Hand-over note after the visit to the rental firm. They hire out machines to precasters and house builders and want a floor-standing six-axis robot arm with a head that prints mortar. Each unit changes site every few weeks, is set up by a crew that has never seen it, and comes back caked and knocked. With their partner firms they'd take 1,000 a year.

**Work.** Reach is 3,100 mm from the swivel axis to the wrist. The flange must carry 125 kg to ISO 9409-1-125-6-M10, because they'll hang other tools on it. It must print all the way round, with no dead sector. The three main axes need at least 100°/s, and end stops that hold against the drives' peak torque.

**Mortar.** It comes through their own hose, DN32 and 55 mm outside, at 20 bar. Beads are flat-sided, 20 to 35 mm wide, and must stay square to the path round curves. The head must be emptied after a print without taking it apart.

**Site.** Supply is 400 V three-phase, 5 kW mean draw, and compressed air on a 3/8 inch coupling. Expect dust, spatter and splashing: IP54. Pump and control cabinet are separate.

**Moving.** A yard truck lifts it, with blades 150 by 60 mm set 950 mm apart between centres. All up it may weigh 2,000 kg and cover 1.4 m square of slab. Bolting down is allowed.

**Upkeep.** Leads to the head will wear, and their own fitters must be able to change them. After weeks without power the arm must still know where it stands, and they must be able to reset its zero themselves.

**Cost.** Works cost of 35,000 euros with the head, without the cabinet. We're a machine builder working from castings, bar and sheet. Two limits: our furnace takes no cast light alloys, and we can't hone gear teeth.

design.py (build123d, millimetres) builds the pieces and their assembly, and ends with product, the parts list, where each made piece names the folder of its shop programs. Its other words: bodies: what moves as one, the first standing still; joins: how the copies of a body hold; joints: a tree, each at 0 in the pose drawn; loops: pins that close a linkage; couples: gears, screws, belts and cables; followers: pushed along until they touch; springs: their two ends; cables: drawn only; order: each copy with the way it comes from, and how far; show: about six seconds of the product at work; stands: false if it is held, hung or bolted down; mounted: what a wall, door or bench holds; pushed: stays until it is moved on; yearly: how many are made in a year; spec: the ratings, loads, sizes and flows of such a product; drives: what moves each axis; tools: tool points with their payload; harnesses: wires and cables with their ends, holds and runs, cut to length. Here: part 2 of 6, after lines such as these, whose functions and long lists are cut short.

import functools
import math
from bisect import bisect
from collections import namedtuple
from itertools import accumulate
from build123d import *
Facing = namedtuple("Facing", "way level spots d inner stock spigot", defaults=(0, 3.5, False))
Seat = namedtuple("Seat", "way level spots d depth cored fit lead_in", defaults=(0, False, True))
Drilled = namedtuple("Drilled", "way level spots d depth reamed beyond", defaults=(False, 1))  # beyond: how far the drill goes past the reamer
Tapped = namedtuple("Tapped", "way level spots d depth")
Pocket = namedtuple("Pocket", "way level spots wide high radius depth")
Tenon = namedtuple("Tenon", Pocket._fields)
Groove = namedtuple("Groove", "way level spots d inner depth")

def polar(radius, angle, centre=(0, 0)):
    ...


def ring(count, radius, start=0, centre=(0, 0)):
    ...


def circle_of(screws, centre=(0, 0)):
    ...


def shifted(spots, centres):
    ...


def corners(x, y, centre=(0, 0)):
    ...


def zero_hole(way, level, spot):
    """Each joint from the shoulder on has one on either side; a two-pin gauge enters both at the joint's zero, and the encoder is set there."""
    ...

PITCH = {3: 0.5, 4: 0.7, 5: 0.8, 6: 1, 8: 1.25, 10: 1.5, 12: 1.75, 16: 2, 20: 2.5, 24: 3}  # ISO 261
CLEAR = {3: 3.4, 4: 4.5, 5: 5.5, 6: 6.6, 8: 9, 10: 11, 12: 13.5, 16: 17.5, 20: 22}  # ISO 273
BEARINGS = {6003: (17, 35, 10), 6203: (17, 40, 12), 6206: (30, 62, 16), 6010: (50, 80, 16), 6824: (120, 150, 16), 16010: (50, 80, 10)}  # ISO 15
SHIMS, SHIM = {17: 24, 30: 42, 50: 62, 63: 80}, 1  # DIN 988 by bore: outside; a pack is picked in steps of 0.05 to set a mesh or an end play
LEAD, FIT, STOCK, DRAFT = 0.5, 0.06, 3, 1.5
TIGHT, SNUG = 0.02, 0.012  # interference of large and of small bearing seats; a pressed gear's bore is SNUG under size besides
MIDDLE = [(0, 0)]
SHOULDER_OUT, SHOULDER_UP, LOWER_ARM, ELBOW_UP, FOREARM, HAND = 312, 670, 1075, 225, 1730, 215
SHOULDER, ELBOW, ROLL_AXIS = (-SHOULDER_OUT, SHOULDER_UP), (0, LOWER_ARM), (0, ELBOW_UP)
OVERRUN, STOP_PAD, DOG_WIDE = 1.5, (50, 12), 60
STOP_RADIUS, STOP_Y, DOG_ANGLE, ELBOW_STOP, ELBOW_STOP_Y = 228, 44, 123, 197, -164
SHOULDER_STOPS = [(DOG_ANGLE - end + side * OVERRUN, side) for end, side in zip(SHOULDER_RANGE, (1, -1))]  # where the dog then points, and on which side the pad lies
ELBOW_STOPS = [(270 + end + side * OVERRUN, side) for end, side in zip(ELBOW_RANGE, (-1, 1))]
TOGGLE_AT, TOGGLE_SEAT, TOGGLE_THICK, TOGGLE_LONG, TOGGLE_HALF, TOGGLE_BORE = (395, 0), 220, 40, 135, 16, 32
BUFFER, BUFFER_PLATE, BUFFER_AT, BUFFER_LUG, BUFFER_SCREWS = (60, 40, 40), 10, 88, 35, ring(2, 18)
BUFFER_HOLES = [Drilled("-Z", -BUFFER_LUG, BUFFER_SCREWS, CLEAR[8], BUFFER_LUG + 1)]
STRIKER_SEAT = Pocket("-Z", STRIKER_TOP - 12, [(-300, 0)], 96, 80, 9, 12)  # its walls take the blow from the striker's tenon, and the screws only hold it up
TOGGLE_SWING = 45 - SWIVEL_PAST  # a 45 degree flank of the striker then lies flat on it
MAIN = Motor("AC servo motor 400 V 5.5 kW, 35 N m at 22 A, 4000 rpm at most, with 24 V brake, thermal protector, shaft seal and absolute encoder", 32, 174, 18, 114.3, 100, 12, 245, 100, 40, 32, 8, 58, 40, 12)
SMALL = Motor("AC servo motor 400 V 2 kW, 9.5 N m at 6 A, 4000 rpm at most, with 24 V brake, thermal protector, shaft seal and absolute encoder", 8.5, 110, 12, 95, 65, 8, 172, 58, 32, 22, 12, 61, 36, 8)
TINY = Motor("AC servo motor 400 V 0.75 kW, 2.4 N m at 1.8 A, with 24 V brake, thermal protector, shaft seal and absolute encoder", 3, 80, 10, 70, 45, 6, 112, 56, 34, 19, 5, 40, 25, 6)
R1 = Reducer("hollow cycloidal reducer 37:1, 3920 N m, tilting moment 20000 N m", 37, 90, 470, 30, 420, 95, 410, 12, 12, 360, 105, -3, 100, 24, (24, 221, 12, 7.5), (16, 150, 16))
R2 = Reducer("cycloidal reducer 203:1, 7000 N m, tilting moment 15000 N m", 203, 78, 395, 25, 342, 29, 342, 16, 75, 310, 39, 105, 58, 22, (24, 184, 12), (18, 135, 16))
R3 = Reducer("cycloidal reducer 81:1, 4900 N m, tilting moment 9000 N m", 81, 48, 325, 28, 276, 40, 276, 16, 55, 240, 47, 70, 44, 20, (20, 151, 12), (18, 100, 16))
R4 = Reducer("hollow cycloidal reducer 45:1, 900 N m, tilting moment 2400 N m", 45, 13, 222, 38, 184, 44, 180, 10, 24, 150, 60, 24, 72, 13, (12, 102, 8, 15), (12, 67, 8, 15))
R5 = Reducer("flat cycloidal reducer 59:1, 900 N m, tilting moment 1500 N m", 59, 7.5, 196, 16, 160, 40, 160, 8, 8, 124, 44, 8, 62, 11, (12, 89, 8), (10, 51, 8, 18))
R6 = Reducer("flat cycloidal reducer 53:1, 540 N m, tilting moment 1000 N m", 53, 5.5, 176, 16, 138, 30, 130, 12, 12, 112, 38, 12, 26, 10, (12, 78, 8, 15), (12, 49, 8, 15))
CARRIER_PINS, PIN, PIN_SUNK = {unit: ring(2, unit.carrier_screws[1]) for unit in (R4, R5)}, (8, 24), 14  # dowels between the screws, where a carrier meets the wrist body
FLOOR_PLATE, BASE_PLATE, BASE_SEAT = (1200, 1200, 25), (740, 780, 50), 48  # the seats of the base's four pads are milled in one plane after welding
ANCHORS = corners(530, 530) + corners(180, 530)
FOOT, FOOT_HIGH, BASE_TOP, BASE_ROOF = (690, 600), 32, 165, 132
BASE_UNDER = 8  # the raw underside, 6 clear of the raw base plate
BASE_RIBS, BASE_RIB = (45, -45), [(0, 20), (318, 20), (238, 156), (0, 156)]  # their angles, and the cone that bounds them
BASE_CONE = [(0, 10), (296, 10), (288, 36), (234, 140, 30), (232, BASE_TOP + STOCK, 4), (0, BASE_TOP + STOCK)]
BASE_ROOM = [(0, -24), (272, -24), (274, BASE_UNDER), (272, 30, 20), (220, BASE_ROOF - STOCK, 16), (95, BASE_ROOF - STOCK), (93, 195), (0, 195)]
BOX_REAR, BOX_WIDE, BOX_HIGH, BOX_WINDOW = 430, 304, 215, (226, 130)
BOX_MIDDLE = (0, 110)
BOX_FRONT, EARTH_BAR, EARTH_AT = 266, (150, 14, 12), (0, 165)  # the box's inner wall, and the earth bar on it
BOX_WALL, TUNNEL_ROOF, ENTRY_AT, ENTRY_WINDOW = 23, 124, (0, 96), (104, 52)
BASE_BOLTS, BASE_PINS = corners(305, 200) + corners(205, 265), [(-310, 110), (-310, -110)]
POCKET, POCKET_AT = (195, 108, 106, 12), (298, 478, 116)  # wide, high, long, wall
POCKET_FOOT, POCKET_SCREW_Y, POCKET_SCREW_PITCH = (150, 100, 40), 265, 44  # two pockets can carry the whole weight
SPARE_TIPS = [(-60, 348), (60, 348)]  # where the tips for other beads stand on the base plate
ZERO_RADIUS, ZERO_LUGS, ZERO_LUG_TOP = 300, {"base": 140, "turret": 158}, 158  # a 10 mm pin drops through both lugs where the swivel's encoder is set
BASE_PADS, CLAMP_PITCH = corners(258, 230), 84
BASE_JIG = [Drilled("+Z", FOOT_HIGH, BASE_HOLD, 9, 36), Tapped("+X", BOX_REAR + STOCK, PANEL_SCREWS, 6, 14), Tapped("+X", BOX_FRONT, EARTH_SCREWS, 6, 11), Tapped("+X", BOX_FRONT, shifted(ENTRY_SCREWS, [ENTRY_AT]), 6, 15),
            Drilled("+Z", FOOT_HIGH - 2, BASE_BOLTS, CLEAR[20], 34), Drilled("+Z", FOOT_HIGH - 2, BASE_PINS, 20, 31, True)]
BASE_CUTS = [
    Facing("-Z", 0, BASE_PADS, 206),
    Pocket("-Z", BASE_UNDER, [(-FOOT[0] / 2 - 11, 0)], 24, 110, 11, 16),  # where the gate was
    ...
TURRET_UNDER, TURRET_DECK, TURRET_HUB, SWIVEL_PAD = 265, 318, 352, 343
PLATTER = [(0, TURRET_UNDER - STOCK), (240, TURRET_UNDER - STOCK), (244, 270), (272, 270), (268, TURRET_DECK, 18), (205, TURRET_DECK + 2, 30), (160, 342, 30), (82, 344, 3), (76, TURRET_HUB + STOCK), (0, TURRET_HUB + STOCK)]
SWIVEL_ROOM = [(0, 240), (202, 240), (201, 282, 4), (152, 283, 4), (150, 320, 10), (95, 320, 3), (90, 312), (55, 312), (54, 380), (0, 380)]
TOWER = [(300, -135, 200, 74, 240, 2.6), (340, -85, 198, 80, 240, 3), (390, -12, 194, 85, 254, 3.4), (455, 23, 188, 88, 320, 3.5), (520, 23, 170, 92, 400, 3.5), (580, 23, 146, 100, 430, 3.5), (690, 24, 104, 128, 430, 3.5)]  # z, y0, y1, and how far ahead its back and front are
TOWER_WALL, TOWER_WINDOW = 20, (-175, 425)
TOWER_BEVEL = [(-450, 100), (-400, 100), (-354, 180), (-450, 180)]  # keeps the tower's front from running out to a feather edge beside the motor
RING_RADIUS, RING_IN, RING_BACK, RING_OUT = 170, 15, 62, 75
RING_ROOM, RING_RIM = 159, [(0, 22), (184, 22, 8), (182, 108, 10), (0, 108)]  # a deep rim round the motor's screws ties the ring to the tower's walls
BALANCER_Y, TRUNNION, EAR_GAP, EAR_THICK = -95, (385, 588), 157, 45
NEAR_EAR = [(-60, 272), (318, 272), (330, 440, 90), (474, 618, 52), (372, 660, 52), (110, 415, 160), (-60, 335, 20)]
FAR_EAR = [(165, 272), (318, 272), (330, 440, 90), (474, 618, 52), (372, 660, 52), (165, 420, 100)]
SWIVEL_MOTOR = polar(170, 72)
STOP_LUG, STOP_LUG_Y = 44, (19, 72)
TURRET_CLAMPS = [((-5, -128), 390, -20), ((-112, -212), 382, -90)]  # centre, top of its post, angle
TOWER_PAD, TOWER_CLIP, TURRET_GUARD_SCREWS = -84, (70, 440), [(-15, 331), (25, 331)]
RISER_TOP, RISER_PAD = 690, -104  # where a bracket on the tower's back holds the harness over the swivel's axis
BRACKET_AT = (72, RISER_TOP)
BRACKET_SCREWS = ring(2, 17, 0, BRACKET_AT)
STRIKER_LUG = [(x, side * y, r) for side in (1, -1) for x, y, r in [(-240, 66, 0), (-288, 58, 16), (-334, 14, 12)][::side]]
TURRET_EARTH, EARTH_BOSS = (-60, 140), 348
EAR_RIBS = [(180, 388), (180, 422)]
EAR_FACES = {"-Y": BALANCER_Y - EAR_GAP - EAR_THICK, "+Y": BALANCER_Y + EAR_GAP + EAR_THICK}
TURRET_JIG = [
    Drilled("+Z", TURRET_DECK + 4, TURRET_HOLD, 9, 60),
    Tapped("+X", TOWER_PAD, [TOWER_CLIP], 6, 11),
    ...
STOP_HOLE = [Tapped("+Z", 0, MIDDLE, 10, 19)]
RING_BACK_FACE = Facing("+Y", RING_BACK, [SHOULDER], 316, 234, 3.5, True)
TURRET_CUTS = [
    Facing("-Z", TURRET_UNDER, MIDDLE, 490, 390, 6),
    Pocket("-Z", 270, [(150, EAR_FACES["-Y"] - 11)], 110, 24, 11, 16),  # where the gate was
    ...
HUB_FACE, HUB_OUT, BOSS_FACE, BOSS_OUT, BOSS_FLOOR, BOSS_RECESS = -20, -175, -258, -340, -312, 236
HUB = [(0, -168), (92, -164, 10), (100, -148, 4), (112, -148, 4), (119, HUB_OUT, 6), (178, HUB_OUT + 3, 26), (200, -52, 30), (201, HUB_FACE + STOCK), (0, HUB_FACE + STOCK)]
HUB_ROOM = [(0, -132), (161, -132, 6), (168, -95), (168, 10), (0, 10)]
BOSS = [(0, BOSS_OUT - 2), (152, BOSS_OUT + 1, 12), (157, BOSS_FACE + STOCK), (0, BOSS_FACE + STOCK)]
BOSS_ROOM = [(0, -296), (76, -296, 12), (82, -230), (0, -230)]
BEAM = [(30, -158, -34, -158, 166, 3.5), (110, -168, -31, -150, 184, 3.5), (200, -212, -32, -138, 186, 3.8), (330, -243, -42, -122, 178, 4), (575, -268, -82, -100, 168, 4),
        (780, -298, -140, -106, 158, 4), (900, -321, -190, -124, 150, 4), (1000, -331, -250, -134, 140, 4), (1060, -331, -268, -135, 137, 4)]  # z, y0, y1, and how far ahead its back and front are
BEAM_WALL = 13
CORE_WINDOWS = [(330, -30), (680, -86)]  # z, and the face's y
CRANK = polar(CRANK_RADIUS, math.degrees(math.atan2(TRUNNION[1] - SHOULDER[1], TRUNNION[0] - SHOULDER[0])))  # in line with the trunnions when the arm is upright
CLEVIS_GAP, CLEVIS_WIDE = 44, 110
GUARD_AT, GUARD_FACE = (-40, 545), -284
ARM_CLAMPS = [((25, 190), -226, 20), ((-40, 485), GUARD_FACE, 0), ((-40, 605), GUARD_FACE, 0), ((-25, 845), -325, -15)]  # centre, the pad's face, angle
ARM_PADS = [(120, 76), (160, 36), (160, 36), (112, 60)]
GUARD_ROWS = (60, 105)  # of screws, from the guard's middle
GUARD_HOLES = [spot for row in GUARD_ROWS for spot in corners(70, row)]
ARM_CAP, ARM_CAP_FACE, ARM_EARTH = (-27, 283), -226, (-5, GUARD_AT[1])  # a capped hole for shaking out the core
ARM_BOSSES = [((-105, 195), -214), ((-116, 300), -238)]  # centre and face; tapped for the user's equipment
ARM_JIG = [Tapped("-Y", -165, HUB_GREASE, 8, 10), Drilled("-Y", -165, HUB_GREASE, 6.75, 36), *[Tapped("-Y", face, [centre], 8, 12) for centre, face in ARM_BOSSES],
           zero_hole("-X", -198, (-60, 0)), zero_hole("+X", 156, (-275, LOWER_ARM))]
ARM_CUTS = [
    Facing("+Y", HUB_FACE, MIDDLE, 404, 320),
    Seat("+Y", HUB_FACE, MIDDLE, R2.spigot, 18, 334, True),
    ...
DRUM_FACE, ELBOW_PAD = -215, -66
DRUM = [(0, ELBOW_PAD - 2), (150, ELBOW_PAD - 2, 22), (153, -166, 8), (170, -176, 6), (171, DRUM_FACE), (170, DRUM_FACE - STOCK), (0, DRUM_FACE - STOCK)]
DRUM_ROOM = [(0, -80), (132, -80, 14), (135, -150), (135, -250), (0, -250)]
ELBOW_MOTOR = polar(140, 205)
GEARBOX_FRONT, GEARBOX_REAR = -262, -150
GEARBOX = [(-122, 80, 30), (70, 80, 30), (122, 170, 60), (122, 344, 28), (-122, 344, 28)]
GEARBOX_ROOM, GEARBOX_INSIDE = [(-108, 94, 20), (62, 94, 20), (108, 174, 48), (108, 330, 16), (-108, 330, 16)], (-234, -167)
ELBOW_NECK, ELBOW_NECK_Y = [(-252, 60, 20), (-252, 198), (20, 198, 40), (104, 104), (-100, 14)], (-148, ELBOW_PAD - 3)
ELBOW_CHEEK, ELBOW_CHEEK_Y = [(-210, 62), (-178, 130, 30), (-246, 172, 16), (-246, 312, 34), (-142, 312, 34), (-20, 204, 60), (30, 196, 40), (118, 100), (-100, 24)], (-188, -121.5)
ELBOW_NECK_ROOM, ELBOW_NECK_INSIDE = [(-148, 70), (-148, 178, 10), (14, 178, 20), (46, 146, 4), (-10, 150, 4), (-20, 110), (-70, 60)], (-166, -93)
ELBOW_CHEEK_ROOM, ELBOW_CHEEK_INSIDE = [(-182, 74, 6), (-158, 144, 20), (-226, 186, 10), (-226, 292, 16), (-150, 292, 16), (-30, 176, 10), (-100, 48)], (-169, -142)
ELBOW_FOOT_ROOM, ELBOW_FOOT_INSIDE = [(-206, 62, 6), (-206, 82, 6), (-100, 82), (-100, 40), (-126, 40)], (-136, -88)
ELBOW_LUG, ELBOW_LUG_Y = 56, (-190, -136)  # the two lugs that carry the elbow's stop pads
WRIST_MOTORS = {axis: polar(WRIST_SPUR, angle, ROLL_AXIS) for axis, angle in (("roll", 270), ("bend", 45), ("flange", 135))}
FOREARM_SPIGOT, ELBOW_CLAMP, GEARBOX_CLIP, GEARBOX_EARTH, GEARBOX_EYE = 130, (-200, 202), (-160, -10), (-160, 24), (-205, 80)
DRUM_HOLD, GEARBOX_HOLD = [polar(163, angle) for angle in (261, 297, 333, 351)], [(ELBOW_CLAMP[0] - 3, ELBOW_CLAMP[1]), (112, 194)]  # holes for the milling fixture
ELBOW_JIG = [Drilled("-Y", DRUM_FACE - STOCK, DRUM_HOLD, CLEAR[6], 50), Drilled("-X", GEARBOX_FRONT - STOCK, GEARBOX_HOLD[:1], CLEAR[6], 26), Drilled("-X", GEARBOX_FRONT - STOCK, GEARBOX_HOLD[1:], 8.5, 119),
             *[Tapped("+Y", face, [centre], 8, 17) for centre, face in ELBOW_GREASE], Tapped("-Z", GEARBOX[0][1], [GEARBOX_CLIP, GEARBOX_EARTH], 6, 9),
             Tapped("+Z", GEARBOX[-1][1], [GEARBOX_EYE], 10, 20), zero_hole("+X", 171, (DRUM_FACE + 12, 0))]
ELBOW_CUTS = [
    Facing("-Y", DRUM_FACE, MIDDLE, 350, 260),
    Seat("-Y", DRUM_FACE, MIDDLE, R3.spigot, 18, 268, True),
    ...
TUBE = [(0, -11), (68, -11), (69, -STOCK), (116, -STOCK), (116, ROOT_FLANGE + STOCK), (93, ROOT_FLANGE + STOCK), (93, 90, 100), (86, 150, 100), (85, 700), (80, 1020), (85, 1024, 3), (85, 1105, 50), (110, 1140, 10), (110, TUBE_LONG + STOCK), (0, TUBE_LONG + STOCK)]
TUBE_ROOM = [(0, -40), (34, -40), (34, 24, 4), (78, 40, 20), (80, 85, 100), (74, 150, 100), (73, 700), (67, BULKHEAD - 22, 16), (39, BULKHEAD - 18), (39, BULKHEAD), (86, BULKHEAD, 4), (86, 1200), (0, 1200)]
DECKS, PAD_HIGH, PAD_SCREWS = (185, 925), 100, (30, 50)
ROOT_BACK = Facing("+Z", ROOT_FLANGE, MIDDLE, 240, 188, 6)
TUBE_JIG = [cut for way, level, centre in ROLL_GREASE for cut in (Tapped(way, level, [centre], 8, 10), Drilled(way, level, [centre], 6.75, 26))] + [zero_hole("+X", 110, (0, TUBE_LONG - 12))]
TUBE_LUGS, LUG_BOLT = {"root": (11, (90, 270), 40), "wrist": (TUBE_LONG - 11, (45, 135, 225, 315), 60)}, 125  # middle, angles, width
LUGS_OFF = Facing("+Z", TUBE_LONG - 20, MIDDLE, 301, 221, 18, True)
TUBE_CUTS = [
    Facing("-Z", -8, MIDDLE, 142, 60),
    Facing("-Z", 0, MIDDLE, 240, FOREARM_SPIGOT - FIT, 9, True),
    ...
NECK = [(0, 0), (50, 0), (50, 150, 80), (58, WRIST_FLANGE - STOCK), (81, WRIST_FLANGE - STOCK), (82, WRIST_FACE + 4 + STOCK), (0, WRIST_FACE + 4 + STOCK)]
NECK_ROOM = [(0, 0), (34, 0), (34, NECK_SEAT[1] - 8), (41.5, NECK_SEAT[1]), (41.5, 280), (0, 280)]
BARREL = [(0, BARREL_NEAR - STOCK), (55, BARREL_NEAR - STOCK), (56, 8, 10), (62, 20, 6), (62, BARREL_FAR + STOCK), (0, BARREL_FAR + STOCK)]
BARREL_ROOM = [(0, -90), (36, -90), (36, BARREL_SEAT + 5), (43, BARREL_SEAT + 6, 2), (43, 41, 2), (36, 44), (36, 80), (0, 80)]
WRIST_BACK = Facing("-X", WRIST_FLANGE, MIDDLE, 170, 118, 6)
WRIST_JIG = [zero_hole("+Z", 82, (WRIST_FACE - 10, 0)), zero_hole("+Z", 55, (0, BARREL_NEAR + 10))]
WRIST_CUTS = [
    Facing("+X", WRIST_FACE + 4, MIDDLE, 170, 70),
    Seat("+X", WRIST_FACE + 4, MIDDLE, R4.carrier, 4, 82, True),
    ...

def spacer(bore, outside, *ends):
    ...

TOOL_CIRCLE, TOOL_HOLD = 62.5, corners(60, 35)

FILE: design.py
TOOL_SCREWS, (FLANGE_PIN, HEAD_PIN) = ring(6, TOOL_CIRCLE), ring(2, TOOL_CIRCLE, 90)  # one dowel, as each of the two faces sees it
TOOL_FLANGE_JIG = [zero_hole("-X", -80, (0, -10)), Drilled("+Z", 0, TOOL_HOLD, CLEAR[6], 21)]  # the four are for the milling fixture
TOOL_FLANGE_CUTS = [Seat("+Z", 0, circle_of(R6.carrier_screws), 14, 9), Drilled("+Z", -9, circle_of(R6.carrier_screws), CLEAR[8], 9), Tapped("+Z", 0, TOOL_SCREWS, 10, 14), Drilled("+Z", 0, [FLANGE_PIN], 10, 10, True)]
FACE_SEALS = {R1: 104, R2: 104, R3: 170, R4: 104, R5: 114}  # the O-ring in a carrier's mounting face
INPUT_COLLAR, ROLL_SHAFT_SEAL = (10, 20), 16  # where a reducer's input runs in its carrier; the O-ring that keeps the grease out of the roll shaft's keyway
BEND_KEY = (31, 16)
INPUTS = {R1: ([(190 - FIT, -23), (190 - FIT, 0), (139, 0), (139, 50)], [(108, -23), (108, 50)]),
          R2: ([(36, -105), (36, 25), (55, 25), (55, 87)], [(0, -105), (0, 36), (32 + FIT, 36), (32 + FIT, 87)]),
          R3: ([(32, -114), (32, -72), (42, -72), (42, 20)], [(12, -114), (12, -84), (0, -84), (0, 20)]),
          R4: ([(70, -44), (70, 50)], [(50 + FIT, -44), (50 + FIT, 21), (38, 21), (38, 50)]),
          R5: ([(60, -8), (60, 22 - SHIM), (30 + SNUG, 22 - SHIM), (30 + SNUG, 42)], []),
          R6: ([(17 + SNUG, -33), (17 + SNUG, SHIM - 16), (24, SHIM - 16), (24, 30)], [])}

# ---- Plates and sheet. A bent piece is its middle line, thickness, and where it starts and ends along z.
FLOOR_JIG = [Drilled("+Z", FLOOR_PLATE[2], ANCHORS, CLEAR[20], FLOOR_PLATE[2] + 1)]
BASE_PLATE_HOLD = [Drilled("+Z", BASE_PLATE[2], corners(60, 200) + corners(200, 60), 9, BASE_PLATE[2] + 1)]  # for the milling fixture
BASE_PLATE_CUTS = [Facing("+Z", BASE_SEAT, BASE_PADS, 200, 0, BASE_PLATE[2] - BASE_SEAT + 0.5)]
BASE_PLATE_JIG = [Tapped("+Z", BASE_SEAT, BASE_BOLTS, 20, 36), Tapped("+Z", BASE_PLATE[2], SPARE_TIPS, 12, 20), Drilled("+Z", BASE_PLATE[2], BASE_PINS, 20, BASE_PLATE[2] + 1, True)]
POCKET_CORNER = POCKET_AT[1] - POCKET[0] / 2
POCKET_FOOT_JIG = [Drilled("+Z", POCKET_FOOT[2], ring(2, POCKET_SCREW_PITCH / 2, 0, (0, POCKET_CORNER - POCKET_SCREW_Y)), CLEAR[16], POCKET_FOOT[2] + 1)]
COVER_THICK, WINDOW_COVER, PANEL = 6, (128, 3), (280, 180, 4)
GASKET, GASKET_FITTED, CHEEK_OUTLET = 1, 0.8, (28, -122)
SOCKETS = {"signal": ((-72, 28), 70), "power": ((41, 28), 130)}  # centre and screw pitch of bulkhead housings size 6 B and 24 B
SOCKET_SCREWS, AIR_INLET = [spot for centre, pitch in SOCKETS.values() for spot in corners(pitch / 2, 16, centre)], (80, -35)
BOARD, BOARD_AT, BOARD_HOLES, BOARD_LIFT = (84, 48, 1.6), (-45, -34), corners(38, 20), 10
CELL_AT, CELL_THREAD = (32, -38), 36  # the cell is changed from outside, with the plate shut
ENCODER_PINS = {axis: ["+5V", "GND", f"SD{axis}+", f"SD{axis}-", "VBAT", "SCREEN"] for axis in range(1, 8)}
BOARD_PINS = {"J2": sum([ENCODER_PINS[axis] for axis in (1, 2, 3)], []), "J1": sum([pins[2:4] for pins in ENCODER_PINS.values()], ["+5V", "GND"]) + ["GND", "SCREEN"], "J3": sum([ENCODER_PINS[axis] for axis in (4, 5, 6, 7)], [])}
Bent = namedtuple("Bent", "line thick start end holes roof", defaults=(0,))


def motor_hood(motor, half, back, reach, corner, thick, start, end, roof):
    """A hood that is screwed to a motor's sides and is open toward +x."""
    y = half + thick / 2
    line = [(reach, -y), (corner - back, -y), (-back, corner - y), (-back, y - corner), (corner - back, y), (reach, y)]
    return Bent(line, thick, start, end, [(x, side * y, z) for side in (-1, 1) for x, z in HOOD_SCREWS[motor]], roof)


HOOD_SCREWS = {MAIN: [(0, 70), (0, 190)], SMALL: [(0, 60), (0, 150), (-20, 120)], TINY: []}  # off the motor's axis and behind its face; the motors are ordered with these threads
WRIST_HALF = WRIST_MOTORS["bend"][0] + SMALL.square / 2
SHOULDER_HOOD = motor_hood(MAIN, MAIN.square / 2, 92, 96, 26, 2, 34, 322, 96)
SWIVEL_HOOD = motor_hood(MAIN, MAIN.square / 2, 92, 96, 26, 3, 34, 348, 225)
ELBOW_HOOD = motor_hood(SMALL, WRIST_HALF, 62, 82, 18, 2, 22, 226, 10)
CLAMP, CLAMP_BORES, CLAMP_GRIP = (100, 30, 54), ((-12, 48), (22, 14)), 40  # the twin clamp's block, each bore's place and size, and the height of its screws' seats
ARM_GUARD = Bent([(-80, -1), (-54, -1), (-54, -CLAMP[2] - 2), (54, -CLAMP[2] - 2), (54, -1), (80, -1)], 2, -125, 125, [(x, -1, z) for x, z in GUARD_HOLES])
TURRET_GUARD_Y = EAR_FACES["-Y"] - 1.5
TURRET_GUARD = Bent([(320, TURRET_GUARD_Y), (412, TURRET_GUARD_Y), (440, TURRET_GUARD_Y + 28), (440, TURRET_GUARD_Y + 53)], 3, -45, 150, [(z, TURRET_GUARD_Y, -x) for x, z in TURRET_GUARD_SCREWS])
HOLDER, HOLDER_X, HOLDER_SCREWS, RISER_CLIP = (66, 30, 48), -14, ring(2, 26), (185, RISER_TOP)
BRACKET = Bent([(RISER_CLIP[0] + 15, -RISER_PAD - 2), (HOLDER[2] / 2 + 2, -RISER_PAD - 2), (HOLDER[2] / 2 + 2, -HOLDER_X - 36)], 4, RISER_TOP - 20, RISER_TOP + 20, [(x, -RISER_PAD - 2, z) for x, z in BRACKET_SCREWS])
BRACKET_JIG = [Tapped("-X", HOLDER[2] / 2, shifted(HOLDER_SCREWS, [(-HOLDER_X, RISER_TOP)]), 6, 6), Tapped("-Y", -RISER_PAD - BRACKET.thick, [RISER_CLIP], 6, 6)]

# ---- Rail, posts and print head
DECK, RAIL, RAIL_SIDE, RAIL_ENDS = (130, 205, 20), (60, 60, 6), -125, (-1425, -228)
POST, POST_Y, HOSE_D, HOSE_ABOVE = (60, 225), 40, 55, 100
DECK_X, DECK_Z = [GEARBOX_FRONT - z for z in DECKS], ELBOW_UP + PAD_HIGH
RAIL_SCREWS, RAIL_CLIPS = ring(2, 40, 0, (0, RAIL_SIDE + 40)), (-300, -820, -1385)
RAIL_PLUGS = -480  # the head's leads are plugged to the arm's here, inside the rail, between two clips and two earth studs
LEAD_CLIPS, RAIL_EARTHS = (RAIL_CLIPS[0], 2 * RAIL_PLUGS - RAIL_CLIPS[0], *RAIL_CLIPS[1:]), [(x, RAIL_SIDE + 50) for x in (-372, -580)]
HOSE_UNION = 44  # long; the air hose parts at it
DECK_CUTS = [Drilled("+Z", DECK[2], corners(*PAD_SCREWS[::-1]), CLEAR[8], 21), Tapped("+Z", DECK[2], RAIL_SCREWS, 6, 12), Seat("-Z", 0, [(0, POST_Y)], 20, 13), Drilled("-Z", 13, [(0, POST_Y)], CLEAR[12], 8)]
RAIL_JIG = [Drilled("+Z", RAIL[1], [(x + at, y) for at in DECK_X for x, y in RAIL_SCREWS], 12, 8), Drilled("+Z", RAIL[2], [(x + at, y) for at in DECK_X for x, y in RAIL_SCREWS], CLEAR[6], 8),
            Tapped("+Z", RAIL[1], [(x, RAIL_SIDE + 45) for x in RAIL_CLIPS], 6, 9), Tapped("-Z", 0, [(x, RAIL_SIDE + 28) for x in LEAD_CLIPS], 6, 9), Tapped("-Z", 0, RAIL_EARTHS, 6, 9)]
POST_SECTION = [polar(y, angle + 90, polar(x, angle)) for angle in range(0, 360, 90) for x, y in ((30, -28), (30, -5), (25, -5), (25, -10), (21, -10), (16, -5), (16, 5), (21, 10), (25, 10), (25, 5), (30, 5), (30, 28))]  # slot 10 profile
POST_JIG = [Tapped("+Z", POST[1], MIDDLE, 12, 28), Tapped("-Z", 0, MIDDLE, 12, 28)]
NOZZLE_AT, HEAD_WIDE, BEAM_THICK, CASE_HIGH, CASE_ENDS = (-378, 0), 176, 20, 95, (-468, -200)
HEAD_MOTOR = (NOZZLE_AT[0] + 92, 0)
HEAD_BEAM = [(CASE_ENDS[0], -HEAD_WIDE / 2, 3), (128, -HEAD_WIDE / 2, 20), (128, HEAD_WIDE / 2, 20), (CASE_ENDS[0], HEAD_WIDE / 2, 3)]
CASE_SCREWS, BEAM_CLIPS = corners(120, 74, (sum(CASE_ENDS) / 2, 0)), [(108, -66), (-125, -76), (108, 66), (-125, 76)]
CASE_PINS, HEAD_EARTH = [(-457, -56), (-214, 45)], (-165, -45)  # two dowels keep the spindle's bearing seats in line
HEAD_SIDE, HEAD_SIDE_SCREWS = [(CASE_ENDS[0], -BEAM_THICK, 3), (-40, -BEAM_THICK, 3), (-40, 0, 3), (-225, 40, 20), (CASE_ENDS[0], 40, 3)], {"beam": [(x, -10) for x in (-438, -262, -86)], "case": [(-438, 24), (-262, 24)]}
HEAD_SIDE_JIG = {piece: [Tapped(way, side * HEAD_WIDE / 2, spots, 6, 12) for way, side in (("+Y", 1), ("-Y", -1))] for piece, spots in HEAD_SIDE_SCREWS.items()}
NOZZLE_SEAL, LOWER_SEAL = (50, 68, 8), -BEARINGS[16010][2] - 0.5  # a shaft seal closes the gear chamber above and below
HEAD_BEAM_JIG = [Drilled("+Z", 0, TOOL_SCREWS, CLEAR[10], 21), Drilled("+Z", 0, CASE_SCREWS, CLEAR[8], 21), Tapped("+Z", 0, [*BEAM_CLIPS, HEAD_EARTH], 6, 11), *HEAD_SIDE_JIG["beam"], zero_hole("-Z", -BEAM_THICK, (NOZZLE_AT[0], 60))]
HEAD_BEAM_CUTS = [Seat("+Z", 0, [NOZZLE_AT], 52, BEAM_THICK + 0.5, 46), Seat("+Z", 0, [NOZZLE_AT], NOZZLE_SEAL[1], NOZZLE_SEAL[2] - LOWER_SEAL, 52, True, False),
                  Seat("+Z", 0, [NOZZLE_AT], 80 - TIGHT, BEARINGS[16010][2], NOZZLE_SEAL[1], True), Seat("+Z", 0, MIDDLE, 60, 9, 0, True),
                  Drilled("+Z", 0, [HEAD_PIN], 10, 17, True), Drilled("+Z", 0, CASE_PINS, PIN[0], PIN_SUNK, True)]
STAY_TOP, STAY_FOOT, VALVE_SCREWS = 345, [(-232, s * 24) for s in (-1, 1)], [(s * 34, 80) for s in (-1, 1)]
REGULATOR, REGULATOR_AT, REGULATOR_SCREWS, CASE_GREASE = (48, 46, 40), (-440, 62), [(16, -15), (-16, 15)], (-340, 50)
CASE_ROOM, CASE_OUTLET = Pocket("-Z", 0, [(NOZZLE_AT[0] + 23, 0)], 200, 154, 60, 66), (-345, -58)
CASE_RECESS = CASE_ROOM._replace(wide=216, high=170, radius=68, depth=GASKET_FITTED)  # the gasket lies in it, and the case seats on the beam
HEAD_CASE_CUTS = [CASE_ROOM, CASE_RECESS, Seat("-Z", 66, [NOZZLE_AT], 80, 16.2, 0, True),  # the upper bearing slides in its seat
                  Tapped("-Z", 0, CASE_SCREWS, 8, 18), Drilled("-Z", 0, CASE_PINS, PIN[0], 11, True),
                  Seat("+Z", CASE_HIGH, [NOZZLE_AT], 62, 14), Seat("+Z", CASE_HIGH, [NOZZLE_AT], 68, 8, 62, True), Seat("+Z", CASE_HIGH, [HEAD_MOTOR], 48, 30), Seat("+Z", CASE_HIGH, [HEAD_MOTOR], TINY.pilot, 5, 48, True),
                  Tapped("+Z", CASE_HIGH, ring(4, TINY.circle, 45, HEAD_MOTOR) + STAY_FOOT + shifted(REGULATOR_SCREWS, [REGULATOR_AT]), 6, 14)]
HEAD_CASE_HOLD = [Drilled("+Z", CASE_HIGH, [(-240, 70), (-240, -70), (-459, 54)], 8, CASE_HIGH + 1)]  # for the milling fixture
HEAD_CASE_JIG = [Tapped("-X", CASE_ENDS[0], VALVE_SCREWS, 6, 13), Tapped("+Y", HEAD_WIDE / 2, [CASE_GREASE], 8, 14), *HEAD_SIDE_JIG["case"],
                 Tapped("+Z", CASE_HIGH, [CASE_OUTLET], 8, 10), Drilled("+Z", CASE_HIGH, [CASE_OUTLET], 6.75, 31)]
NOZZLE_THREAD, NOZZLE_THREAD_LONG, NOZZLE_KEYS = (48, 1.5), 17, [(55, 16)]
# The union's rotor seats on the pipe's shoulder, and two set screws lock it. The tip slides on over an O-ring, and two dog-point screws in the pipe's holes hold it and set its outlet's direction
UNION_THREAD, UNION_SEAT, UNION_LOCK, TIP_FLOOR, TIP_SEAL, TIP_LOCK = 42, 105, 111, -239, (45, -234.5), -221.5
DOG_SCREW, DOG_FLOOR = (16, 5.5, 4.3), 21  # ISO 4028 M8: length, and its point's diameter and length; the radius that it bottoms on
NOZZLE_PIPE = ([(TIP_SEAL[0] - FIT, TIP_FLOOR), (TIP_SEAL[0] - FIT, -227.5), (49.8, -227.5), (49.8, -20), (50 + TIGHT, -18), (50 + TIGHT, 0), (57, 0), (57, 44), (50 + TIGHT, 44), (50 + TIGHT, UNION_SEAT),
                (UNION_THREAD, UNION_SEAT), (UNION_THREAD, 133)], [(32, TIP_FLOOR), (32, 133)])
NOZZLE_PIPE_JIG = [*[Drilled(way, side * 25, [(0, TIP_LOCK)], DOG_SCREW[1] + 0.1, 25 - DOG_FLOOR) for way, side in (("+Y", 1), ("-Y", -1))], zero_hole("+Y", 25, (0, -45))._replace(depth=4)]
OUTLET = Pocket("-Z", -285, MIDDLE, 28, 24, 6.5, 20)  # the bore narrows evenly from 804 to 636 mm2, into a flat-sided land that the seventh axis keeps square to the path
FUNNEL = [(TIP_FLOOR, 32.4, 32.4, 16), (OUTLET.level + OUTLET.depth, OUTLET.wide, OUTLET.high, OUTLET.radius)]  # z, wide, high, corner radius
NOZZLE_TIP = ([(43, OUTLET.level), (46, -275), (46, -245), (72, -240), (72, -215)],
              [(18, OUTLET.level), (18, FUNNEL[1][0]), (31, TIP_FLOOR), (TIP_SEAL[0], TIP_FLOOR), (TIP_SEAL[0], -231), (48, -228), (49.9, -228), (49.9, -215)])
INLET = ([(48, 225), (48, 245), (56, 245), (56, STAY_TOP - 10), (84, STAY_TOP - 10), (84, STAY_TOP), (52, STAY_TOP), (52, 356), (48, 356), (48, 376)], [(32, 225), (32, 376)])
COUPLING = ([(64, 356), (64, 384), (58, 384), (58, 392), (84, 392), (84, 404), (58, 404), (58, 415)], [(49, 356), (49, 361), (48, 361), (48, 380), (32, 380), (32, 415)])
PIPE_GASKETS = [135, 223, 378]  # at each threaded joint a 5 mm gasket is squeezed to 4 when the shoulder seats
NOZZLE_TIP_JIG = [Tapped(way, side * 36, [(0, TIP_LOCK)], 8, 15) for way, side in (("+Y", 1), ("-Y", -1))]
SENSOR_AT, SENSOR_FACE, COLLAR_SCREWS = 308, -25, ring(2, 34, 90)
PORTS = {"-X": SENSOR_FACE, "+Y": -SENSOR_FACE}  # for the pressure sensor, and for the check valve through which air blows the head empty after a print
INLET_CUTS = [Seat(way, face + math.copysign(3, face), [(0, SENSOR_AT)], 24, 3) for way, face in PORTS.items()]
INLET_JIG = [*[Tapped(way, face, [(0, SENSOR_AT)], 12, 14) for way, face in PORTS.items()], Tapped("+Z", STAY_TOP, COLLAR_SCREWS, 6, 14)]
STAY = Bent([(-244, CASE_HIGH + 2), (-208, CASE_HIGH + 2), (-208, STAY_TOP + 2), (NOZZLE_AT[0] - 44, STAY_TOP + 2)], 4, -44, 44,
            [(x, CASE_HIGH + 2, y) for x, y in STAY_FOOT] + [(NOZZLE_AT[0], STAY_TOP + 2, y) for _, y in COLLAR_SCREWS] + [(NOZZLE_AT[0], STAY_TOP + 2, 0, 53)] + [(x, STAY_TOP + 2, y, 12) for x, y in STAY_FOOT])


# ================================================================ Modelling helpers
def point(way, level, spot):
    """The place of a spot on the face at that level."""
    values = list(spot)
    values.insert("XYZ".index(way[1]), level)
    return Vector(*values)


def toward(way):
    return point(way, int(way[0] + "1"), (0, 0))


def on(way, level, spot=(0, 0)):
    """A place on a face, with z pointing out of it."""
    return Plane(point(way, level, spot), x_dir=point(way, 0, (1, 0)), z_dir=toward(way)).location


def outline(points, plane=Plane.XY):
    """A sketch through (x, y) corners; a third number rounds that corner."""
    edges, ends = [], []
    for before, here, after in zip(points[-1:] + points[:-1], points, points[1:] + points[:1]):
        corner = Vector(here[:2])
        a, b = (Vector(before[:2]) - corner).normalized(), (Vector(after[:2]) - corner).normalized()
        radius, half = here[2] if len(here) > 2 else 0, math.radians(a.get_angle(b)) / 2
        back = radius / math.tan(half)
        ends.append((corner + a * back, corner + (a + b).normalized() * (radius / math.sin(half) - radius) if radius else None, corner + b * back))
    for (start, middle, end), (following, _, _) in zip(ends, ends[1:] + ends[:1]):
        if middle is not None:
            edges.append(Edge.make_three_point_arc(start, middle, end))
        if (following - end).length > 1e-6:
            edges.append(Edge.make_line(end, following))
    return plane * Face(Wire(edges))


def rounded(wide, high, radius, centre=(0, 0)):
    return [(x, y, radius) for x, y in corners(wide / 2, high / 2, centre)]


def spin(profile, axis="Z", centre=(0, 0), mode=Mode.ADD):
    """Revolves a half section of (radius, level) about an axis."""
    way = "+" + axis
    origin, radial = point(way, 0, centre), point(way, 0, (0.6, 0.8))
    revolve(outline(profile, Plane(origin, x_dir=radial, z_dir=radial.cross(toward(way)))), Axis(origin, toward(way)), mode=mode)


def turn(outside, inside=(), mode=Mode.ADD):
    """Revolves a turned piece about z, from its outside and its bore as (diameter, z)."""
    inside = inside or [(0, outside[0][1]), (0, outside[-1][1])]
    spin([(d / 2, z) for d, z in [*outside, *reversed(inside)]], mode=mode)


def prism(points, axis, start, end, mode=Mode.ADD, taper=0):
    """Extrudes an outline along an axis, from one level to another."""
    plane = {"X": Plane.YZ.offset(start), "Y": Plane.XZ.offset(-start), "Z": Plane.XY.offset(start)}[axis]
    face, way = outline(points, plane), toward(("+" if end > start else "-") + axis)
    extrude(face if face.normal_at().dot(way) > 0 else -face, abs(end - start), taper=taper, mode=mode)


def drafted(points, back, front, mode=Mode.ADD):
    """A block that tapers both ways from the parting x = 0."""
    with BuildPart() as block:
        for end in (back, front):
            prism(points, "X", 0, end, taper=1)
    add(block.part, mode=mode)


def disc(d, start, end, spots=MIDDLE, axis="Z", mode=Mode.ADD):
    """Round bosses or plain holes between two levels."""
    with Locations(*[on("+" + axis, (start + end) / 2, spot) for spot in spots]):
        Cylinder(d / 2, abs(end - start), mode=mode)


def tap_drill_depth(cut):
    return cut.depth + 2.5 * PITCH[cut.d]


def removed(cut):
    """What one machined feature takes away, with its face at z = 0."""
    tip = lambda d, depth: [(d / 2, -depth), (0, -depth - d / 2 * math.tan(math.radians(20)))]
    with BuildPart() as tool:
        if isinstance(cut, Pocket):
            prism(rounded(cut.wide, cut.high, cut.radius), "Z", -cut.depth, 1)
        elif isinstance(cut, Tenon):
            prism(rounded(cut.wide + 24, cut.high + 24, cut.radius + 12), "Z", -cut.depth, 1)
            prism(rounded(cut.wide, cut.high, cut.radius), "Z", -cut.depth, 1, Mode.SUBTRACT)
        elif isinstance(cut, Groove):
            turn(*spacer(cut.inner, cut.d, -cut.depth, 1))
        elif isinstance(cut, Facing):
            spin([(cut.inner / 2, 0), (cut.d / 2, 0), (cut.d / 2, cut.stock), (cut.inner / 2, cut.stock)])
        elif isinstance(cut, Seat):
            mouth = [(cut.d / 2 + LEAD, 1), (cut.d / 2 + LEAD, 0), (cut.d / 2, -LEAD)] if cut.fit and cut.lead_in else [(cut.d / 2, 1)]
            spin([(0, 1), *mouth, (cut.d / 2, -cut.depth), (0, -cut.depth)])
        elif isinstance(cut, Drilled):
            step = [(cut.d / 2, -cut.depth)] + [(cut.d / 2 - 0.15, -cut.depth)] * (cut.beyond > 0)
            spin([(0, 1), (cut.d / 2, 1), *([*step, *tip(cut.d - 0.3, cut.depth + cut.beyond)] if cut.reamed else tip(cut.d, cut.depth))])
        else:
            core = cut.d - PITCH[cut.d]
            spin([(0, 1), (cut.d / 2, 1), (cut.d / 2, -cut.depth), (core / 2, -cut.depth), *tip(core, tap_drill_depth(cut))])
    return tool.part


def machine(cuts, frame=Location()):
    """Takes faces, seats and holes off the piece being built."""
    for cut in cuts:
        tool = removed(cut)
        with Locations(*[frame * on(cut.way, cut.level, spot) for spot in cut.spots]):
            add(tool, mode=Mode.SUBTRACT)


def section(z, y0, y1, back, front, n):
    """A full, rounded section at height z; it is widest, and leans in from there by the draft."""
    y, half, mid, edges = (y0 + y1) / 2, (y1 - y0) / 2, 0 if back < 0 else (back + front) / 2, []
    for high in (front - mid, back - mid):
        lean = math.tan(math.radians(DRAFT)) * abs(high)
        turns = [k * math.pi / 400 for k in range(401)]
        rise = [abs(math.sin(t)) ** (2 / n) if 0 < k < 400 else 0 for k, t in enumerate(turns)]
        fine = [Vector(-mid - high * r, y + (half - lean * r) * math.copysign(abs(math.cos(t)) ** (2 / n), math.cos(t)), z) for t, r in zip(turns, rise)]
        run = [0, *accumulate((b - a).length for a, b in zip(fine, fine[1:]))]
        spots = [(bisect(run, s := run[-1] * k / 12) - 1, s) for k in range(1, 12)]
        points = [fine[0], *(fine[i] + (fine[i + 1] - fine[i]) * ((s - run[i]) / (run[i + 1] - run[i])) for i, s in spots), fine[-1]]
        ways = [Vector(-way * high, -lean, 0).normalized() * (run[-1] / 12) for way in (1, -1)]
        edges.append(Edge.make_spline(points, ways, parameters=list(range(13)), scale=False))
    return Wire(edges)


def even(rows, count=20):
    """Rows at even steps, on curves that pass through the given ones without overshooting."""
    steps = [math.hypot(b[0] - a[0], max(abs(v - u) for u, v in zip(a[1:5], b[1:5]))) for a, b in zip(rows, rows[1:])]
    rates = [[(v - u) / h for u, v in zip(a, b)] for a, b, h in zip(rows, rows[1:], steps)]
    slopes = [rates[0], *([2 * p * q / (p + q) if p * q > 0 else 0 for p, q in zip(a, b)] for a, b in zip(rates, rates[1:])), rates[-1]]
    out = []
    for i in range(count):
        s, k = i * sum(steps) / (count - 1), 0
        while k < len(steps) - 1 and s > steps[k]:
            s, k = s - steps[k], k + 1
        t, h = s / steps[k], steps[k]
        out.append([(1 + 2 * t) * (1 - t) ** 2 * a + t * (1 - t) ** 2 * h * p + t * t * (3 - 2 * t) * b + t * t * (t - 1) * h * q for a, b, p, q in zip(rows[k], rows[k + 1], slopes[k], slopes[k + 1])])
    return out


def lofted(rows, wall=0, between=(-math.inf, math.inf)):
    """A smooth body through rows; with a wall, the room inside it between two heights."""
    return Solid.make_loft([section(z, y0 + wall, y1 - wall, back + wall, front - wall, n) for z, y0, y1, back, front, n in even(rows) if between[0] <= z <= between[1]])


def bar(inner, outer, wide, angle, centre=(0, 0), radius=6):
    """The outline of a lug that stands out radially."""
    return [(*polar(side * wide / 2, angle + 90, polar(r, angle, centre)), radius) for r, side in ((inner, -1), (outer, -1), (outer, 1), (inner, 1))]


def stop_lug(inner, outer, thick, angle, side, centre=(0, 0)):
    """The outline of a lug whose pad lies flat on the dog's flank; it tapers from its root."""
    face = DOG_WIDE / 2 + STOP_PAD[1]
    return [(*polar(side * across, angle + 90, polar(r, angle, centre)), radius) for r, across, radius in ((inner, face, 0), (outer + 2, face, 2), (outer - 2, face + thick / 2, 10), (inner - 24, face + 1.6 * thick, 0))]


def stop_places(stops, radius, y, centre=(0, 0)):
    """The faces of the two lugs that carry a joint's stop pads."""
    return [on("+Y", y, centre) * Rot(0, 0, -angle) * Pos(radius, -side * (DOG_WIDE / 2 + STOP_PAD[1]), 0) * Rot(-side * 90, 0, 0) for angle, side in stops]


# ================================================================ Castings: the skin, the cored room, then the machining
def base_skin():
    with BuildPart() as skin:
        prism(rounded(*FOOT, 30), "Z", BASE_UNDER, FOOT_HIGH - 2, taper=2)
        fillet(skin.edges().group_by(Axis.Z)[-1], 4)
        spin(BASE_CONE)
        fillet(skin.edges(Select.NEW), 8)
        for centre in corners(POCKET_AT[0] - 3, POCKET_SCREW_Y - 2):
            prism(rounded(84, 56, 24, centre), "Z", FOOT_HIGH - 6, FOOT_HIGH + STOCK, taper=5)
        for centre in BASE_PADS:
            prism(rounded(160, 126, 28, centre), "Z", BASE_UNDER, -STOCK, taper=5)
        with BuildPart():  # connector box
            prism([(150, BASE_UNDER), (BOX_REAR + STOCK, BASE_UNDER), (BOX_REAR + STOCK, BOX_HIGH), (250, BOX_HIGH, 16), (244, 160, 6), (150, 160)], "Y", -BOX_WIDE / 2, BOX_WIDE / 2)
            prism(rounded(2 * BOX_REAR + 80, BOX_WIDE - 2, 20), "Z", BASE_UNDER, BOX_HIGH + 1, Mode.INTERSECT, DRAFT)
        with BuildPart():
            for angle in BASE_RIBS:
                prism(bar(200, 330, 26, angle), "Z", BASE_RIB[0][1], BASE_RIB[-1][1], taper=2)
            spin(BASE_RIB, mode=Mode.INTERSECT)
        prism(bar(200, 324, 50, ZERO_LUGS["base"], radius=14), "Z", 20, ZERO_LUG_TOP, taper=3)
        spin([(0, BOX_HIGH - 4), (33, BOX_HIGH - 4), (31, TOGGLE_SEAT + STOCK), (0, TOGGLE_SEAT + STOCK)], "Z", TOGGLE_AT)
        for side in (-1, 1):  # the buffers' lugs
            angle = 180 + side * TOGGLE_SWING
            middle = polar(side * (TOGGLE_HALF + BUFFER[2] + BUFFER_LUG / 2), angle + 90, TOGGLE_AT)
            prism(bar(BUFFER_AT - 44, BUFFER_AT + 32, BUFFER_LUG, angle, middle), "Z", BOX_HIGH - 1, TOGGLE_SEAT + TOGGLE_THICK + 2)
    return skin.part


def base_room():
    with BuildPart() as room:
        spin(BASE_ROOM)
        wall = BOX_FRONT - BOX_WALL
        prism([(-110, -20), (110, -20), (110, TUNNEL_ROOF, 20), (-110, TUNNEL_ROOF, 20)], "X", 120, BOX_FRONT)
        prism([(wall - 2, -30), (wall, BASE_UNDER), (wall, BASE_TOP), (300, BASE_TOP), (300, -30)], "Y", -150, 150, Mode.SUBTRACT)
        prism(rounded(*ENTRY_WINDOW, 12, ENTRY_AT), "X", wall - 1, BOX_FRONT + 1)
        prism(rounded(*BOX_WINDOW, 16, BOX_MIDDLE), "X", 390, BOX_REAR + 30)
        prism(rounded(266, 180, 16, (0, 111)), "X", BOX_FRONT, BOX_REAR - 20)
        disc(60, 180, BOX_HIGH, [TOGGLE_AT], mode=Mode.SUBTRACT)
    return room.part


def make_base():
    with BuildPart() as base:
        add(base_skin())
        add(base_room(), mode=Mode.SUBTRACT)
        machine(BASE_JIG + BASE_CUTS)
        for place in BUFFER_SEATS:
            machine(BUFFER_HOLES, place)
    return base.part


def turret_skin():
    with BuildPart() as skin:
        spin(PLATTER)
        with BuildPart() as deck:
            prism([(-120, -180), (-62, -302, 40), (326, -302, 20), (326, 112, 20), (0, 112)], "Z", 270, TURRET_DECK - 3, taper=2)
            fillet(deck.edges().group_by(Axis.Z)[-1], 3)
        prism(rounded(184, 184, 30, SWIVEL_MOTOR), "Z", 270, SWIVEL_PAD + STOCK, taper=2)
        prism(bar(240, 345, 44, ZERO_LUGS["turret"], radius=12), "Z", 270, 286, taper=3)
        prism(STRIKER_LUG, "Z", STRIKER_SEAT.level, 314, taper=3)
        prism(bar(240, 300, 70, 205, radius=12), "Z", 270, 312, taper=3)
        for centre, top, angle in TURRET_CLAMPS:
            prism(bar(-55, 55, 40, angle, centre, 12), "Z", 270, top + STOCK, taper=2)
        add(lofted(TOWER))
        prism(TOWER_BEVEL, "Z", 490, 700, Mode.SUBTRACT)
        disc(26, TOWER_PAD - 18, TOWER_PAD, [TOWER_CLIP], "X")
        prism(rounded(58, 40, 8, BRACKET_AT), "X", RISER_PAD - 36, RISER_PAD)
        spin([(0, EARTH_BOSS - 12), (13, EARTH_BOSS - 12), (11, EARTH_BOSS), (0, EARTH_BOSS)], "Z", TURRET_EARTH)
        spin(RING_RIM, "Y", SHOULDER)
        spin([(0, RING_BACK - 2), (RING_ROOM, RING_BACK - 2), (RING_ROOM + 6, 220), (0, 220)], "Y", SHOULDER, Mode.SUBTRACT)  # room for the motor and the screws
        spin([(0, RING_IN + 1), (150, RING_IN + 1), (152, RING_IN - STOCK), (RING_RADIUS, RING_IN - STOCK), (RING_RADIUS - 2, RING_BACK + STOCK, 8),
              (116, RING_BACK + STOCK), (113, RING_OUT + STOCK), (0, RING_OUT + STOCK)], "Y", SHOULDER)
        for angle, side in SHOULDER_STOPS:
            prism(stop_lug(162, STOP_RADIUS + STOP_PAD[0] / 2, STOP_LUG, angle, side, SHOULDER), "Y", *STOP_LUG_Y)
        for points, side in ((NEAR_EAR, -1), (FAR_EAR, 1)):
            with BuildPart() as ear:
                prism(points, "Y", BALANCER_Y + side * EAR_GAP, BALANCER_Y + side * (EAR_GAP + EAR_THICK))
                fillet(ear.edges().filter_by(Plane.XZ).filter_by(lambda edge: edge.center().Z > 280), 7)
        for centre in EAR_RIBS:
            prism(rounded(100, 16, 7, centre), "Y", EAR_FACES["-Y"] + 1, EAR_FACES["-Y"] - 5, taper=20)
    return skin.part


def turret_room():
    with BuildPart() as room:
        add(lofted(TOWER, TOWER_WALL, (300, 600)))
        disc(336, 280, 338, mode=Mode.SUBTRACT)
        disc(2 * (RING_ROOM + 27), 0, 220, [SHOULDER], "Y", Mode.SUBTRACT)
        disc(104, 150, 260, [TOWER_WINDOW], "Y", Mode.SUBTRACT)
        spin(SWIVEL_ROOM)
        spin([(0, 281), (37, 281), (37, 300), (72, 300, 6), (72, 324, 6), (36, 324), (36, 370), (0, 370)], "Z", SWIVEL_MOTOR)
        disc(56, 120, 260, [TOWER_WINDOW], "Y")
        for side in (-1, 1):
            disc(40, BALANCER_Y + side * (EAR_GAP - 3), BALANCER_Y + side * (EAR_GAP + EAR_THICK + 3), [TRUNNION], "Y")
        disc(66, RING_IN - 30, RING_OUT + 30, [SHOULDER], "Y")
    return room.part

def make_turret():
    with BuildPart() as turret:
        add(turret_skin())
        add(turret_room(), mode=Mode.SUBTRACT)
        machine([RING_BACK_FACE, *TURRET_JIG, *TURRET_CUTS])
        for place in SHOULDER_PADS:
            machine(STOP_HOLE, place)
    return turret.part


def lower_arm_skin():
    with BuildPart() as skin:
        add(lofted(BEAM))
        spin([(0, BOSS_FACE - 2), (178, BOSS_FACE - 4, 10), (181, ELBOW_LUG_Y[0] - 5), (234, ELBOW_LUG_Y[0] - 4, 8), (240, -100), (0, -100)], "Y", ELBOW, Mode.SUBTRACT)  # room for the elbow housing
        spin([(0, -140), (117, -140), (124, -260), (0, -260)], "Y", mode=Mode.SUBTRACT)
        spin(HUB, "Y")
        spin(BOSS, "Y", ELBOW)
        prism([(150, 70), (CRANK[0] + 42, CRANK[1] + 34, 39), (CRANK[0] + 38, CRANK[1] - 42, 39), (140, -105)], "Y", BALANCER_Y - CLEVIS_WIDE / 2, BALANCER_Y + CLEVIS_WIDE / 2)
        prism(bar(170, STOP_RADIUS + 28, DOG_WIDE, DOG_ANGLE), "Y", -75, -26)  # the shoulder's dog
        prism(bar(207, STOP_RADIUS + 28, DOG_WIDE, DOG_ANGLE), "Y", -26, STOP_Y + STOP_PAD[0] / 2)
        prism(bar(176, 250, DOG_WIDE, 270, ELBOW), "Y", -205, ELBOW_STOP_Y + 21)  # the elbow's dog
        drafted(rounded(70, 28, 5, (GUARD_FACE + 30, ARM_EARTH[1])), ARM_EARTH[0] - 13, ARM_EARTH[0] + 13)
        for side in (-1, 1):
            drafted(rounded(70, 20, 5, (GUARD_FACE + 30, GUARD_AT[1] + side * GUARD_ROWS[1])), GUARD_AT[0] - 80, GUARD_AT[0] + 80)
        for centre, face in ARM_BOSSES:
            spin([(0, face), (12, face, 2), (24, face + 28), (0, face + 28)], "Y", centre)
        for ((x, z), face, _), (wide, long) in zip(ARM_CLAMPS, ARM_PADS):
            drafted(rounded(70, long, 5, (face + 30, z)), x - wide / 2, x + wide / 2)
        for z, y in CORE_WINDOWS:
            spin([(0, y - 60), (70, y - 60), (65, y + STOCK), (0, y + STOCK)], "Y", (0, z))
    return skin.part


def lower_arm_room():
    with BuildPart() as room:
        add(lofted(BEAM, BEAM_WALL, (80, 880)))
        spin([(0, -260), (186, -260), (186, -80), (202, -58), (202, 0), (0, 0)], "Y", mode=Mode.SUBTRACT)
        prism(bar(170, STOP_RADIUS + 44, DOG_WIDE + 36, DOG_ANGLE, radius=16), "Y", -75, 0, Mode.SUBTRACT)  # solid under the dog
        disc(2 * (240 + BEAM_WALL), ELBOW_LUG_Y[0] - 5 - BEAM_WALL, 0, [ELBOW], "Y", Mode.SUBTRACT)
        disc(80, ARM_CAP_FACE - 30, ARM_CAP_FACE + 14, [ARM_CAP], "Y", Mode.SUBTRACT)
        for z, y in CORE_WINDOWS:
            disc(128, y - 30, y + 10, [(0, z)], "Y", Mode.SUBTRACT)
            disc(84, y - 70, y + 30, [(0, z)], "Y")
        spin(HUB_ROOM, "Y")
        spin(BOSS_ROOM, "Y", ELBOW)
        disc(BOSS_RECESS - 2 * STOCK, BOSS_OUT - 10, BOSS_FLOOR - STOCK, [ELBOW], "Y")
        disc(34, BALANCER_Y - 65, BALANCER_Y + 65, [CRANK], "Y")
        with BuildPart():  # the clevis's slot
            prism([(120, 90), (300, 90), (300, -130), (120, -130)], "Y", BALANCER_Y - CLEVIS_GAP / 2, BALANCER_Y + CLEVIS_GAP / 2)
            disc(2 * 187, -200, 0, axis="Y", mode=Mode.SUBTRACT)
    return room.part


def make_lower_arm():
    with BuildPart() as arm:
        add(lower_arm_skin())
        add(lower_arm_room(), mode=Mode.SUBTRACT)
        machine(ARM_JIG + ARM_CUTS)
    return arm.part


def elbow_housing_skin():
    with BuildPart() as skin:
        spin(DRUM, "Y")
        prism(GEARBOX, "X", GEARBOX_FRONT - STOCK, GEARBOX_REAR + STOCK)
        with BuildPart() as cheek:
            prism(ELBOW_CHEEK, "Y", *ELBOW_CHEEK_Y)
            fillet(cheek.edges().group_by(Axis.Y)[0], 10)
            prism(rounded(256, 200, 4, (0, 290)), "X", GEARBOX_REAR + STOCK, 60, Mode.SUBTRACT)  # room for the cutter that faces the motors' seats
        with BuildPart() as neck:
            prism(ELBOW_NECK, "Y", *ELBOW_NECK_Y)
            fillet(neck.edges().filter_by(Plane.XZ), 6)
        prism(rounded(100, 108, 10, (ELBOW_CLAMP[0] + 36, ELBOW_CLAMP[1])), "X", GEARBOX_FRONT - STOCK, GEARBOX_FRONT + 22)
        prism(rounded(184, 184, 30, ELBOW_MOTOR), "Y", -104, ELBOW_PAD + STOCK, taper=2)
        spin([(0, -158), (31, -158, 6), (33, -140), (63, -140, 10), (66, -90), (0, -90)], "Y", ELBOW_MOTOR)
        for angle, side in ELBOW_STOPS:
            prism(stop_lug(130, ELBOW_STOP + STOP_PAD[0] / 2, ELBOW_LUG, angle, side), "Y", *ELBOW_LUG_Y)
    return skin.part


def elbow_housing_room():
    with BuildPart() as room:
        spin(DRUM_ROOM, "Y")
        prism(ELBOW_NECK_ROOM, "Y", *ELBOW_NECK_INSIDE)
        prism(ELBOW_CHEEK_ROOM, "Y", *ELBOW_CHEEK_INSIDE)
        prism(ELBOW_FOOT_ROOM, "Y", *ELBOW_FOOT_INSIDE)
        disc(30, -98, -70, ring(4, MAIN.circle, 45, ELBOW_MOTOR), "Y", Mode.SUBTRACT)
        spin([(0, -146), (14, -146), (27, -133), (28, -129), (52, -129, 3), (52, -30), (0, -30)], "Y", ELBOW_MOTOR)
        disc(124, GEARBOX_FRONT - 38, GEARBOX_INSIDE[0], [ROLL_AXIS], "X")
        prism(GEARBOX_ROOM, "X", *GEARBOX_INSIDE)
        disc(24, *GEARBOX_INSIDE, GEARBOX_HOLD[1:], "X", Mode.SUBTRACT)
        disc(26, GEARBOX[-1][1] - 28, GEARBOX[-1][1], [GEARBOX_EYE], mode=Mode.SUBTRACT)
        disc(32, GEARBOX_INSIDE[0], GEARBOX_INSIDE[1] + 5, [ROLL_AXIS], "X")  # room for the flange shaft's end screw
        disc(66, GEARBOX_FRONT + 9, GEARBOX_INSIDE[0], [WRIST_MOTORS["roll"]], "X")
    return room.part


def make_elbow_housing():
    with BuildPart() as housing:
        add(elbow_housing_skin())
        add(elbow_housing_room(), mode=Mode.SUBTRACT)
        machine(ELBOW_CUTS + ELBOW_JIG)
        for place in ELBOW_PADS:
            machine(STOP_HOLE, place)
    return housing.part


def forearm_skin():
    with BuildPart() as skin:
        spin(TUBE)
        for z in DECKS:
            prism(rounded(92, 132, 14, (0, z)), "X", 55, PAD_HIGH + STOCK, taper=3)
        for z, angles, wide in TUBE_LUGS.values():
            for angle in angles:
                prism(bar(100, LUG_BOLT + 10, wide, angle, radius=10), "Z", z - 8, z + 8)
    return skin.part


def forearm_room():
    with BuildPart() as room:
        spin(TUBE_ROOM)
    return room.part


def make_forearm():
    with BuildPart() as forearm:
        add(forearm_skin())
        add(forearm_room(), mode=Mode.SUBTRACT)
        machine([ROOT_BACK, LUGS_OFF, *TUBE_CUTS, *TUBE_JIG])
    return forearm.part


def wrist_body_skin():
    with BuildPart() as skin:
        spin(NECK, "X")
        spin(BARREL, "Y")
        fillet(skin.edges(Select.NEW), 2.5)
    return skin.part


def wrist_body_room():
    with BuildPart() as room:
        spin(NECK_ROOM, "X")
        spin(BARREL_ROOM, "Y")
    return room.part


def make_wrist_body():
    with BuildPart() as wrist:
        add(wrist_body_skin())
        add(wrist_body_room(), mode=Mode.SUBTRACT)
        machine([WRIST_BACK, *WRIST_CUTS, *WRIST_JIG])
    return wrist.part
